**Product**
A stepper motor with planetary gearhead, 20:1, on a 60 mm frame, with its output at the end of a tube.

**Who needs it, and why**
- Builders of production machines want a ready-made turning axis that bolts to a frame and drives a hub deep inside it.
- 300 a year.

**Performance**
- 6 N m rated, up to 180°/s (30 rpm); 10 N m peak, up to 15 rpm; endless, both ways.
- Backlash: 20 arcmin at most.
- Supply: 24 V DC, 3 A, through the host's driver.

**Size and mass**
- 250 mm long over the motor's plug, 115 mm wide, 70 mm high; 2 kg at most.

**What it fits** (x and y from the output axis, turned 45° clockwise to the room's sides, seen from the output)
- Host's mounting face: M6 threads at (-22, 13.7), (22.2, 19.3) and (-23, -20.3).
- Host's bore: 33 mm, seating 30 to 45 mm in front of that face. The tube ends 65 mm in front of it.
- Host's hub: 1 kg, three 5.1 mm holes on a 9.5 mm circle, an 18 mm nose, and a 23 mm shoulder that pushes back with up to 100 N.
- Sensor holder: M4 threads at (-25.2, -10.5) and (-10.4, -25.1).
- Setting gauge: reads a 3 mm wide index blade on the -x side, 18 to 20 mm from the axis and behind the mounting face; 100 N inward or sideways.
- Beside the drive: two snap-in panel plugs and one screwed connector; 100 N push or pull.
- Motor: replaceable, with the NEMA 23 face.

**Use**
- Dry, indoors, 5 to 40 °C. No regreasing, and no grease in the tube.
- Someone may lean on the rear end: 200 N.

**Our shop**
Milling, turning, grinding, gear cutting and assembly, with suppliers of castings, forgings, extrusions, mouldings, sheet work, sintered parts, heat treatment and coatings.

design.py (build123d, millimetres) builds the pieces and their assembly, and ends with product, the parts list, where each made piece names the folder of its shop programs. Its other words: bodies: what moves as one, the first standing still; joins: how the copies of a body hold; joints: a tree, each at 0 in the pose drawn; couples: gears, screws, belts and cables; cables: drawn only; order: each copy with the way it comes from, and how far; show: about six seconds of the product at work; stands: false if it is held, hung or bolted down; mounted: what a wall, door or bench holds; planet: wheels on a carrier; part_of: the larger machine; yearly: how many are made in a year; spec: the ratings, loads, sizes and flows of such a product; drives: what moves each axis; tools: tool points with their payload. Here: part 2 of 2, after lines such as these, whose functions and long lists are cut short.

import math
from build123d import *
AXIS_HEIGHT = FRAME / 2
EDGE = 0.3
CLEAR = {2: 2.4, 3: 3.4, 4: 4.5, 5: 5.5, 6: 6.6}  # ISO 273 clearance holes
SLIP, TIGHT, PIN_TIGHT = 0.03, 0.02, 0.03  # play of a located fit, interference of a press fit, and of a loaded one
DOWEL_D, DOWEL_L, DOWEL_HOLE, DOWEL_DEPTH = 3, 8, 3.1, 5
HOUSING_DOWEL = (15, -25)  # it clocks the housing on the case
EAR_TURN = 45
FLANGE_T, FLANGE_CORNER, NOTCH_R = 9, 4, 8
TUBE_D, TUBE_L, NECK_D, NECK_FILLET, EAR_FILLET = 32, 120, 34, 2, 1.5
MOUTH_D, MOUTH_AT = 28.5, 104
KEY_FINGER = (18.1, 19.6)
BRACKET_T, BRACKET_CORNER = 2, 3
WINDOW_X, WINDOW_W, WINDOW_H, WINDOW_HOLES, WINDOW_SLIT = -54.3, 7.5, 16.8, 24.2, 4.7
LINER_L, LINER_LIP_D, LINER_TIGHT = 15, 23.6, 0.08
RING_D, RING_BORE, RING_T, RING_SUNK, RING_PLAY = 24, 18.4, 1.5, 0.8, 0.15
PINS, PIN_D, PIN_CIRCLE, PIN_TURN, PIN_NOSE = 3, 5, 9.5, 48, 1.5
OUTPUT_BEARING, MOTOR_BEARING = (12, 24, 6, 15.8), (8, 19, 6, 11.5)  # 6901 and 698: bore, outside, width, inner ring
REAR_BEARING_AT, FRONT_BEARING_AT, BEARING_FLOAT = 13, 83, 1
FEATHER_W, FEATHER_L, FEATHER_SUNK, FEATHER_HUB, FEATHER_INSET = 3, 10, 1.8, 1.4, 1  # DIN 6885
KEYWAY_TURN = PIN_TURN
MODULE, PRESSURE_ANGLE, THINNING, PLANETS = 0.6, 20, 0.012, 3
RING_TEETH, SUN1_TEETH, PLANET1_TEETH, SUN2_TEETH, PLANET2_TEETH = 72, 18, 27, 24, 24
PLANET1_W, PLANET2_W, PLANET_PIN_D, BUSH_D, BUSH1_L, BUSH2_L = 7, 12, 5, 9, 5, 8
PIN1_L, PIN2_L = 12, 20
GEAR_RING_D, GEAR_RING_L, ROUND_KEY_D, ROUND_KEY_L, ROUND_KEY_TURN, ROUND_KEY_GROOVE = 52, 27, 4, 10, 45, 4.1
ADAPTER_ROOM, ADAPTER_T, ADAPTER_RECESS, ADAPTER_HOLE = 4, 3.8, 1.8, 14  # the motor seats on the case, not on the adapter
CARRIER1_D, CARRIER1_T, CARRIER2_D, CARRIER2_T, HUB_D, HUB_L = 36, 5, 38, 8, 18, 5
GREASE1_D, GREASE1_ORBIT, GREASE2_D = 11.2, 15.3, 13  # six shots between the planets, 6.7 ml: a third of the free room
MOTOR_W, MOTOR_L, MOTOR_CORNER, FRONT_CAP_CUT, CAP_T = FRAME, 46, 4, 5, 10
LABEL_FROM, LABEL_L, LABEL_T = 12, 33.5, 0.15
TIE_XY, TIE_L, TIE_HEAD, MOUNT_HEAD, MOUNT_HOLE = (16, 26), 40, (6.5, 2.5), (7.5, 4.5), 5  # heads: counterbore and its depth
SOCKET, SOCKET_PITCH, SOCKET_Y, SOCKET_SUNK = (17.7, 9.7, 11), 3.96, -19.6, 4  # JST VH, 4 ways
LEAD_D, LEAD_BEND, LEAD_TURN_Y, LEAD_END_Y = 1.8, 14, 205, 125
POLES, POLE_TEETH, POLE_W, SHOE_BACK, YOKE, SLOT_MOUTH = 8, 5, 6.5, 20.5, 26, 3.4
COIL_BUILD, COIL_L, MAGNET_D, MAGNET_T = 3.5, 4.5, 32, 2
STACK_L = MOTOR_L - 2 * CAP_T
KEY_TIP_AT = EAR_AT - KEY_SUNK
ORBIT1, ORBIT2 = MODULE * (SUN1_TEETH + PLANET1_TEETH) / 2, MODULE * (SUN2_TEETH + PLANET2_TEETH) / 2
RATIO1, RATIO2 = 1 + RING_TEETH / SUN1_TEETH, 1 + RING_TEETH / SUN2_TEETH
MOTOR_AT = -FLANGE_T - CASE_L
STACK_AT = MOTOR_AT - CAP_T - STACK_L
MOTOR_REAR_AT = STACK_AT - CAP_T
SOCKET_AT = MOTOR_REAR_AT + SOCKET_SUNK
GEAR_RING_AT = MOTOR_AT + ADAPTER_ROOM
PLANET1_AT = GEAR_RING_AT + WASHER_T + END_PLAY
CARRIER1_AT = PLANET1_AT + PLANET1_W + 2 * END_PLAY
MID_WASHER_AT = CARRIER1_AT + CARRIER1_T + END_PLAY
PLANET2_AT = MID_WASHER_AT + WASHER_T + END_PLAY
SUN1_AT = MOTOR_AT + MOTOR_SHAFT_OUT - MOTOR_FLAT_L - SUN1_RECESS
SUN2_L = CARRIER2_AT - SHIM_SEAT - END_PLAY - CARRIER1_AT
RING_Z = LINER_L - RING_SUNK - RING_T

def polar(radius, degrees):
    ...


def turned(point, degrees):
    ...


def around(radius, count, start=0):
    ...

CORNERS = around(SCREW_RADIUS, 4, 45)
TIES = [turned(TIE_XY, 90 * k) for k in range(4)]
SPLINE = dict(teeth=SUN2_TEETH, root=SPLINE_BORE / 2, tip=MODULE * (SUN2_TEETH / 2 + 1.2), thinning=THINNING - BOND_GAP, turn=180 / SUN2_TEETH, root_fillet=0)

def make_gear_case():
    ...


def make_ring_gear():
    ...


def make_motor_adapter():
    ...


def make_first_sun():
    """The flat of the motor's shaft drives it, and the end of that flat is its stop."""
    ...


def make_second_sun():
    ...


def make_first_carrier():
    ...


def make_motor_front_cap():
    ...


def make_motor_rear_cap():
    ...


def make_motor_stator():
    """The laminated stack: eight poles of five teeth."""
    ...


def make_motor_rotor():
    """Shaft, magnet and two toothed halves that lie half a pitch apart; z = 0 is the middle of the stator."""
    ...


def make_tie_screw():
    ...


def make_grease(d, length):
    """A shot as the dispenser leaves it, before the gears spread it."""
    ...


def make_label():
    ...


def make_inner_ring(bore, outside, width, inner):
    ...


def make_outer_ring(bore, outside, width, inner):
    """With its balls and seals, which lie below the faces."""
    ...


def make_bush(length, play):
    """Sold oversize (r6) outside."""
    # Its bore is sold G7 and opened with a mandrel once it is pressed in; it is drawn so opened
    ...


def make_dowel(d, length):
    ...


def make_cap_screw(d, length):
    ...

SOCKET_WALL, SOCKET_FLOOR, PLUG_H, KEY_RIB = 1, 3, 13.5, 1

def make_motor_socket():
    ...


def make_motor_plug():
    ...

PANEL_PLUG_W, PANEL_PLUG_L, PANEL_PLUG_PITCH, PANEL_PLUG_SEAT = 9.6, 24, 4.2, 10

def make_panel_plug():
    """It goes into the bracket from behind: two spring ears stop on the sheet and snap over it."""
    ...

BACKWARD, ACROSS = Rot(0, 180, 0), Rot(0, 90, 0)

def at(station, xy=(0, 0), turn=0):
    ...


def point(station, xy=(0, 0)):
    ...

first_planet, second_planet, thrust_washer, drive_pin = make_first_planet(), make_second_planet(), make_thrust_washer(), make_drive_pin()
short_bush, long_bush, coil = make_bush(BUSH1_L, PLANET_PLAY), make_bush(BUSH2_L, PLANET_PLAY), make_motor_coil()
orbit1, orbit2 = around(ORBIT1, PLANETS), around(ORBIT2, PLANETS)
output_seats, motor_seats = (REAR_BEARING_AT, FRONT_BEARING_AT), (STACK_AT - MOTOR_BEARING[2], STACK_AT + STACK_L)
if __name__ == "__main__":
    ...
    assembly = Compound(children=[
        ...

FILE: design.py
        at(CARRIER1_AT, turn=SPLINE["turn"]) * make_second_sun(),  # Second sun-1
        at(CARRIER1_AT + SUN2_L - EDGE - BUSH1_L) * make_bush(BUSH1_L, SLIP),  # Pilot bush-1
        at(CARRIER1_AT) * make_first_carrier(),  # First carrier-1
        *[at(CARRIER1_AT + CARRIER1_T - PIN1_L, xy) * make_dowel(PLANET_PIN_D, PIN1_L) for xy in orbit1],  # First planet pin
        *[at(PLANET1_AT, xy, 120 * k) * first_planet for k, xy in enumerate(orbit1)],  # First planet
        *[at(PLANET1_AT + (PLANET1_W - BUSH1_L) / 2, xy) * short_bush for xy in orbit1],  # First planet bush
        *[at(CARRIER1_AT, xy) * BACKWARD * make_grease(GREASE1_D, PLANET1_W) for xy in around(GREASE1_ORBIT, PLANETS, 180 / PLANETS)],  # First stage grease
        *[at(z) * thrust_washer for z in (GEAR_RING_AT, MID_WASHER_AT)],  # Thrust washer
        at(MOTOR_AT) * make_gear_case(),  # Gear case-1
        at(GEAR_RING_AT) * make_ring_gear(),  # Ring gear-1
        *[at(GEAR_RING_AT, xy) * make_dowel(ROUND_KEY_D, ROUND_KEY_L) for xy in around(GEAR_RING_D / 2, 2, ROUND_KEY_TURN)],  # Round key
        at(-FLANGE_T - DOWEL_L / 2, HOUSING_DOWEL) * make_dowel(DOWEL_D, DOWEL_L),  # Case dowel-1
        at(GEAR_RING_AT - ADAPTER_T) * make_motor_adapter(),  # Motor adapter-1
        at(STACK_AT + STACK_L) * make_motor_front_cap(),  # Motor front cap-1
        at(STACK_AT) * BACKWARD * make_motor_rear_cap(),  # Motor rear cap-1
        at(STACK_AT) * make_motor_stator(),  # Motor stator-1
        *[at(STACK_AT + STACK_L / 2, xy, 360 * k / POLES) * ACROSS * coil for k, xy in enumerate(around((SHOE_BACK + YOKE - COIL_L) / 2, POLES))],  # Motor coil
        at(STACK_AT + STACK_L / 2) * make_motor_rotor(),  # Motor rotor-1
        *[at(z) * make_inner_ring(*MOTOR_BEARING) for z in motor_seats],  # Motor bearing inner ring
        *[at(z) * make_outer_ring(*MOTOR_BEARING) for z in motor_seats],  # Motor bearing outer ring
        at(SUN1_AT) * make_first_sun(),  # First sun-1
        *[at(MOTOR_REAR_AT + TIE_HEAD[1], xy) * BACKWARD * make_tie_screw() for xy in TIES],  # Tie screw
        *[at(MOTOR_REAR_AT + MOUNT_HEAD[1], xy) * BACKWARD * make_cap_screw(4, 50) for xy in CORNERS],  # Motor screw
        at(MOTOR_AT - LABEL_FROM) * make_label(),  # Label-1
        at(SOCKET_AT, (0, SOCKET_Y)) * BACKWARD * make_motor_socket(),  # Motor socket-1
        at(SOCKET_AT - SOCKET_FLOOR, (0, SOCKET_Y)) * BACKWARD * make_motor_plug(),  # Motor plug-1
        at(-LEAD_END_Y, (-2 * LEAD_BEND, PANEL_PLUG_W / 2 - AXIS_HEIGHT)) * make_panel_plug(),  # Panel plug-1
    ])


def copies(name, count):
    return [f"{name}-{k + 1}" for k in range(count)]


def made(material, finish, folder):
    return {"folder": folder, "material": material, "finish": finish}


def bought(name, material, finish, grams, **more):
    return {"bought": name, "material": material, "finish": finish, "grams": grams, **more}


def put(names, way, travel):
    return {"put": [names] if isinstance(names, str) else names, "from": way, "travel": travel}


def bearing(name, k):
    return [f"{name} bearing inner ring-{k}", f"{name} bearing outer ring-{k}"]


def radial(degrees):
    x, z = polar(1, degrees)
    return [x, 0, z]


def hinge(name, on, xy=(0, 0), station=0):
    return {"name": name, "type": "hinge", "on": on, "moves": name, "at": point(station, xy), "axis": FRONT}


def lead_wire(k, colour):
    """From the motor's plug to the panel plug. In use that plug sits in the bracket, which takes the pull of the host's cable."""
    x, start = SOCKET_PITCH * (1.5 - k), SOCKET_AT - SOCKET_FLOOR - PLUG_H
    end = [-2 * LEAD_BEND + PANEL_PLUG_PITCH * (k // 2 - 0.5), LEAD_END_Y, PANEL_PLUG_W / 2 + PANEL_PLUG_PITCH * (0.5 - k % 2)]
    bend = [["frame", [turned((LEAD_BEND + x, 0), a)[0] - LEAD_BEND, LEAD_TURN_Y + turned((LEAD_BEND + x, 0), a)[1], LEAD_D / 2], [*polar(1, a + 90), 0]] for a in (0, 90, 180)]
    return {"d": LEAD_D, "finish": f"{colour} plastic", "through": [["frame", point(start, (x, SOCKET_Y)), REAR], *bend, ["frame", end, FRONT]]}


FRONT, REAR, UP = [0, -1, 0], [0, 1, 0], [0, 0, 1]
STEPPER = "NEMA stepper motor 24, 60 x 46, pilot 38.1 +0/-0.05, D shaft 6.35, 1.8 degrees, 1.1 N m, 2.8 A, 0.75 ohm, 2 mH, with JST VH socket"
MOTOR = ["Motor front cap-1", "Motor rear cap-1", "Motor stator-1", *copies("Motor coil", POLES), "Motor rotor-1", *bearing("Motor", 1), *bearing("Motor", 2),
         *copies("Tie screw", 4), "Motor socket-1"]
GREASE = "synthetic gear grease, PAO and lithium soap, EP, NLGI 1, DIN 51826 GPHC1K-40"
EACH = range(1, PLANETS + 1)
GEAR_STEEL = "case-hardening steel 16MnCr5"
ALUMINIUM = "aluminium 6061-T6"

product = {
    "name": "Geared stepper drive",
    "yearly": 300,
    "pieces": {
        "Output housing": made("aluminium A356", "#9b9c98 cast aluminium", "output_housing"),  # treated to T6 before it is machined
        "Index key": made("stainless steel 420", "stainless steel", "index_key"),
        "Connector bracket": made("structural steel S355", "#101114 blackened steel", "connector_bracket"),
        "Mouth liner": made("acetal (POM)", "black plastic", "mouth_liner"),
        "Thrust ring": made("brass C260", "brass", "thrust_ring"),
        "Coupling": made("steel C45", "blackened steel", "coupling"),
        "Drive pin": made("bearing steel 100Cr6", "blackened steel", "drive_pin"),
        "Output shaft": made("alloy steel 42CrMo4", "steel", "output_shaft"),
        "Bearing spacer": made("free-cutting steel 11SMnPb30", "steel", "bearing_spacer"),
        "Distance ring": made("free-cutting steel 11SMnPb30", "steel", "distance_ring"),
        "Output carrier": made("alloy steel 42CrMo4", "steel", "output_carrier"),
        "First carrier": made("steel C45", "steel", "first_carrier"),
        "First sun": made(GEAR_STEEL, "steel", "first_sun"),
        "First planet": made(GEAR_STEEL, "steel", "first_planet"),
        "Second sun": made(GEAR_STEEL, "steel", "second_sun"),
        "Second planet": made(GEAR_STEEL, "steel", "second_planet"),
        "Ring gear": made("alloy steel 42CrMo4", "steel", "ring_gear"),  # cut from tempered tube and gas nitrided
        "Thrust washer": made("spring steel", "steel", "thrust_washer"),
        "Gear case": made(ALUMINIUM, "#8e949e anodised aluminium", "gear_case"),
        "Motor adapter": made(ALUMINIUM, "aluminium", "motor_adapter"),
        "Motor front cap": bought(STEPPER, "die-cast aluminium", "#43474f paint", 65),
        "Motor rear cap": bought(STEPPER, "die-cast aluminium", "#43474f paint", 60),
        "Motor stator": bought(STEPPER, "laminated steel", "#34363b paint", 330),
        "Motor coil": bought(STEPPER, "enamelled copper wire", "copper", 6),
        "Motor rotor": bought(STEPPER, "laminated steel and neodymium on a stainless shaft", "steel", 185),
        "Motor bearing inner ring": bought(STEPPER, "bearing steel", "steel", 2),
        "Motor bearing outer ring": bought(STEPPER, "bearing steel", "steel", 5),
        "Tie screw": bought(STEPPER, "zinc steel", "zinc steel", 2.5),
        "Motor socket": bought(STEPPER, "PA6", "white plastic", 1.5),
        "First stage grease": bought(GREASE, "grease", "#c9a45a plastic", 0.6),
        "Second stage grease": bought(GREASE, "grease", "#c9a45a plastic", 1.4),
        "Output bearing inner ring": {"bought": "BEARING 6901"},
        "Output bearing outer ring": {"bought": "BEARING 6901"},
        "Shaft seal": bought("rotary shaft seal 12 x 26 x 7, type A, nbr", "rubber", "black rubber", 6),
        "Shaft circlip": bought("shaft circlip DIN 471 12 x 1, groove 11.5 x 1.1", "spring steel", "blackened spring steel", 0.5),
        "Bore circlip": bought("bore circlip DIN 472 24 x 1.2, groove 25.2 x 1.3", "spring steel", "blackened spring steel", 1.4),
        "Bearing shim": bought("shim ring 12 x 18 x 0.5, steel, DIN 988", "steel", "steel", 0.6),
        "Sun shim": bought("shim ring 6 x 12 x 1, steel, DIN 988", "steel", "steel", 0.7),
        "Parallel key": bought("parallel key DIN6885 A 3 x 3 x 10, steel C45", "steel C45", "bright steel", 0.7),
        "First planet pin": bought("hardened dowel pin 5 m6 x 12, steel, ISO 8734", "hardened steel, 60 HRC", "ground steel", 1.8),
        "Second planet pin": bought("hardened dowel pin 5 m6 x 20, steel, ISO 8734", "hardened steel, 60 HRC", "ground steel", 3.1),
        "Round key": bought("hardened dowel pin 4 m6 x 10, steel, ISO 8734", "hardened steel, 60 HRC", "ground steel", 1),
        "Case dowel": bought("hardened dowel pin 3 m6 x 8, steel, ISO 8734", "hardened steel, 60 HRC", "ground steel", 0.4),
        "First planet bush": bought("sintered bronze bush 5 x 9 x 5", "sintered bronze SINT-A50, oil-soaked", "bronze", 1.5),
        "Second planet bush": bought("sintered bronze bush 5 x 9 x 8", "sintered bronze SINT-A50, oil-soaked", "bronze", 2.3),
        "Pilot bush": bought("sintered bronze bush 5 x 9 x 5", "sintered bronze SINT-A50, oil-soaked", "bronze", 1.5),
        "Flange screw": {"bought": "ISO4762 M5x25", "finish": "blackened steel"},
        "Flange washer": bought("small washer ISO 7092 M5, 5.3 x 9 x 1", "zinc steel", "zinc steel", 0.3),
        "Flange lock washer": bought("spring lock washer M5, DIN 7980, square section, 5.1 x 8.8 x 1.6", "zinc steel", "zinc steel", 0.4),
        "Bracket screw": {"bought": "ISO4762 M3x12", "finish": "stainless steel"},
        "Bracket nut": {"bought": "ISO4032 M3"},
        "Bracket washer": {"bought": "ISO7089 M3"},
        "Bracket lock washer": bought("spring lock washer M3, DIN 7980, square section, 3.1 x 5.6 x 1", "zinc steel", "zinc steel", 0.1),
        "Key screw": {"bought": "ISO4762 M2x8"},
        "Motor screw": {"bought": "ISO4762 M4x50", "finish": "blackened steel"},
        "Label": bought("self-adhesive polyester rating label 65 x 33.5", "PET", "#d9d6c0 plastic", 0.4),
        "Motor plug": bought("JST VH keyed plug VHR-4N, 4 ways, 10 A", "PA6", "white plastic", 1.5),
        "Panel plug": bought("Mini-Fit keyed panel plug, 4 ways, 9 A", "PA6", "white plastic", 2.5),
    },
    # The thrust washers and the sun shim float between their neighbours; each is listed with one of them
    "bodies": {
        "frame": ["Output housing-1"],
        "output": ["Output shaft-1", "Coupling-1", *copies("Drive pin", PINS), *copies("Output bearing inner ring", 2), "Bearing spacer-1", "Bearing shim-1", "Shaft circlip-1",
                   *copies("Parallel key", 2), "Output carrier-1", "Sun shim-1", *copies("Second planet pin", PLANETS), *copies("Second stage grease", PLANETS)],
        "first carrier": ["First carrier-1", "Second sun-1", "Pilot bush-1", *copies("First planet pin", PLANETS), "Thrust washer-2", *copies("First stage grease", PLANETS)],
        "rotor": ["Motor rotor-1", *copies("Motor bearing inner ring", 2), "First sun-1"],
        **{f"{stage.lower()} planet {k}": [f"{stage} planet-{k}", f"{stage} planet bush-{k}"] for stage in ("First", "Second") for k in EACH},
    },
    # Glue on a round seat or spline is retaining compound. Coupling and output carrier drive by their press fits, free of play; their keys take an overload.
    # The seal is sold oversize and drawn as fitted, and the motor plug holds by its lock
    # Key and motor screws have threadlocker, and both faces of the gear case have sealant
    "joins": [
        ["Mouth liner-1", "Output housing-1", "snap"], ["Mouth liner-1", "Output housing-1", "press"], ["Thrust ring-1", "Mouth liner-1", "snap"],
        ["Shaft seal-1", "Output housing-1", "press"],
        *[[pin, "Coupling-1", "press"] for pin in copies("Drive pin", PINS)],
        ["Coupling-1", "Output shaft-1", "press"],
        *[[ring, "Output shaft-1", "press"] for ring in copies("Output bearing inner ring", 2)],
        ["Shaft circlip-1", "Output shaft-1", "snap"], ["Bore circlip-1", "Output housing-1", "snap"],
        ["Output carrier-1", "Output shaft-1", "press"],
        *[[f"Second planet pin-{k}", "Output carrier-1", "press"] for k in EACH],
        *[[f"First planet pin-{k}", "First carrier-1", "press"] for k in EACH],
        *[[f"{stage} planet bush-{k}", f"{stage} planet-{k}", "press"] for stage in ("First", "Second") for k in EACH],
        ["Ring gear-1", "Gear case-1", "glue"], ["Second sun-1", "First carrier-1", "glue"], ["Pilot bush-1", "Second sun-1", "press"],
        ["Case dowel-1", "Gear case-1", "press"], ["First sun-1", "Motor rotor-1", "glue"],
        ["Motor plug-1", "Motor socket-1", "press"], ["Label-1", "Motor rear cap-1", "glue"],
    ],
    "joints": [
        hinge("output", "frame", station=REAR_BEARING_AT),
        hinge("first carrier", "frame", station=CARRIER1_AT),
        hinge("rotor", "frame", station=STACK_AT),
        *[hinge(f"second planet {k}", "output", xy, PLANET2_AT) for k, xy in zip(EACH, around(ORBIT2, PLANETS))],
        *[hinge(f"first planet {k}", "first carrier", xy, PLANET1_AT) for k, xy in zip(EACH, around(ORBIT1, PLANETS))],
    ],
    "couples": [
        *[{"follows": f"second planet {k}", "drive": "output", "ratio": -RING_TEETH / PLANET2_TEETH, "between": [f"Second planet-{k}", "Ring gear-1"], "planet": True} for k in EACH],
        {"follows": "first carrier", "drive": "output", "ratio": RATIO2, "between": ["Second sun-1", "Second planet-1"], "planet": True},
        *[{"follows": f"first planet {k}", "drive": "first carrier", "ratio": -RING_TEETH / PLANET1_TEETH, "between": [f"First planet-{k}", "Ring gear-1"], "planet": True} for k in EACH],
        {"follows": "rotor", "drive": "first carrier", "ratio": RATIO1, "between": ["First sun-1", "First planet-1"], "planet": True},
    ],
    # The motor holds 1.1 N m and gives about 0.8 at 600 rpm, or 180 degrees a second at the output. The greased gears on plain bushes pass 80 per cent, and the seal takes 0.05 N m.
    # Rated 6 N m asks 0.38 N m of it, half of what it has at that speed; peak 10 N m, below 300 rpm, asks 0.63, or 57 per cent of its holding torque.
    # The output turns without end, both ways, with up to 15 arcmin of backlash.
    "drives": [{"joint": "output", "by": ["Motor stator-1", "Motor rotor-1"], "rated": 6, "peak": 10, "speed": 180, "brake": False}],
    "tools": [{"on": "Coupling-1", "at": point(TUBE_L), "payload_kg": 1}],
    # Supply: one rail, 24 V DC, 3 A, to the host's microstep driver; the host fuses it, and its stop circuit cuts it.
    # Phase A, 0.75 ohm, 2.8 A rms, 4 A peak: panel plug, black and green wires of 20 AWG, motor plug, pins 1 and 2 of the motor's socket.
    # Phase B, the same: panel plug, red and blue wires, motor plug, pins 3 and 4.
    # The drive runs open loop: it has no brake, encoder, sensor or fan.
    "cables": [lead_wire(k, colour) for k, colour in enumerate(("black", "green", "red", "blue"))],
    "order": [
        {"group": "motor", "steps": [{"put": MOTOR}, put("First sun-1", FRONT, 25), put("Label-1", UP, 15)]},
        # The coupling is pressed on at the bench, with up to 8 kN, while the shaft stands on its rear shoulder.
        {"group": "spindle", "steps": [
            {"put": ["Output shaft-1"]}, put(bearing("Output", 2), FRONT, 25), put("Parallel key-2", radial(KEYWAY_TURN), 10), put("Coupling-1", FRONT, 20),
            put(copies("Drive pin", PINS), FRONT, 15), put("Bearing spacer-1", REAR, 112)]},
        {"group": "output carrier", "steps": [{"put": ["Output carrier-1"]}, put(copies("Second planet pin", PLANETS), REAR, 15)]},
        *[{"group": f"{stage.lower()} planet {k}", "steps": [{"put": [f"{stage} planet-{k}"]}, put(f"{stage} planet bush-{k}", REAR, 15)]} for stage in ("First", "Second") for k in EACH],
        {"group": "first carrier", "steps": [
            {"put": ["Second sun-1"]}, put("Pilot bush-1", FRONT, 15), put("First carrier-1", REAR, 15), put(copies("First planet pin", PLANETS), REAR, 15)]},
        {"group": "case", "steps": [{"put": ["Gear case-1"]}, put("Ring gear-1", REAR, 40), put(copies("Round key", 2), REAR, 20), put("Case dowel-1", FRONT, 10)]},
        {"group": "liner", "steps": [{"put": ["Mouth liner-1"]}, put("Thrust ring-1", FRONT, 10)]},
        {"put": ["Output housing-1"]},
        put("Index key-1", radial(180 - EAR_TURN), 30), put(copies("Key screw", 2), radial(180 - EAR_TURN), 20),
        # For the rear bearing and the carrier (up to 9 kN) the cup's floor stands on a tube, 18 x 15, in the open mouth, and the housing hangs free:
        # the force runs from the shaft's end through the floor of the coupling's bore, and through no ball or circlip.
        put("@spindle", FRONT, 150), put(bearing("Output", 1), REAR, 45), put("Bearing shim-1", REAR, 45), put("Shaft circlip-1", REAR, 45),
        put("Distance ring-1", REAR, 40), put("Bore circlip-1", REAR, 40), put("Shaft seal-1", REAR, 35),
        {"put": ["Parallel key-1"], "path": [[FEATHER_W * c for c in radial(KEYWAY_TURN)], [0, 25, 0]]},
        put("@output carrier", REAR, 30), put("Sun shim-1", REAR, 20),
        # A gripper holds each bracket screw's head while a socket runs its nut on.
        put("Connector bracket-1", [-1, 0, 0], 15), put(copies("Bracket washer", 2), FRONT, 10), put(copies("Bracket lock washer", 2), FRONT, 10),
        put(copies("Bracket screw", 2), FRONT, 15), put(copies("Bracket nut", 2), REAR, 10),
        put("@case", REAR, 40),
        put(copies("Flange washer", 4), FRONT, 10), put(copies("Flange lock washer", 4), FRONT, 10), put(copies("Flange screw", 4), FRONT, 28),
        # The gearhead is greased for life. Teeth, washers and the seal's lip go in with a film of it, and each stage gets three shots.
        # The planets go in singly. The first carrier is held by its pins; it and the motor's sun are turned until they sink into mesh.
        *[put(f"@second planet {k}", REAR, 40) for k in EACH], put(copies("Second stage grease", PLANETS), REAR, 35),
        put("Thrust washer-2", REAR, 30), put("@first carrier", REAR, 40),
        *[put(f"@first planet {k}", REAR, 20) for k in EACH], put(copies("First stage grease", PLANETS), REAR, 20),
        put("Thrust washer-1", REAR, 15), put("Motor adapter-1", REAR, 15), put("@motor", REAR, 35), put(copies("Motor screw", 4), REAR, 55),
        put("@liner", FRONT, 25), put("Motor plug-1", REAR, 15), put("Panel plug-1", UP, 15),
    ],
    "show": [
        {"move": {"output": 120}, "seconds": 1}, {"move": {"output": 240}, "seconds": 1}, {"move": {"output": 360}, "seconds": 1},
        {"move": {"output": -180}, "seconds": 3.2, "steady": True}, {"move": {"output": 0}, "seconds": 1.2},
    ],
    "stands": False,
    "mounted": ["Output housing-1"],
    "part_of": "production machine",
    "spec": {
        "grams": 1700,
        "volts": 24,
        "loads": [
            {"joint": "output", "newton_metres": 10},
            {"on": "Connector bracket-1", "newtons": 100, "way": REAR, "at": point(BRACKET_T, (WINDOW_X, WINDOW_HOLES / 2 + CLEAR[3]))},
            {"on": "Index key-1", "newtons": 100, "way": radial(-EAR_TURN), "at": point(KEY_TIP_AT, polar(KEY_FINGER[1], 180 - EAR_TURN))},
            {"on": "Index key-1", "newtons": 100, "way": radial(90 - EAR_TURN), "at": point(KEY_TIP_AT, polar(sum(KEY_FINGER) / 2, 180 - EAR_TURN))},
            {"on": "Thrust ring-1", "newtons": 100, "way": REAR, "at": point(MOUTH_AT + RING_Z + RING_T, (0, (RING_BORE + LINER_LIP_D) / 4))},
            {"on": "Motor rear cap-1", "newtons": 200, "way": [0, 0, -1], "at": point(MOTOR_REAR_AT, (0, MOTOR_W / 2))},
        ],
    },
}
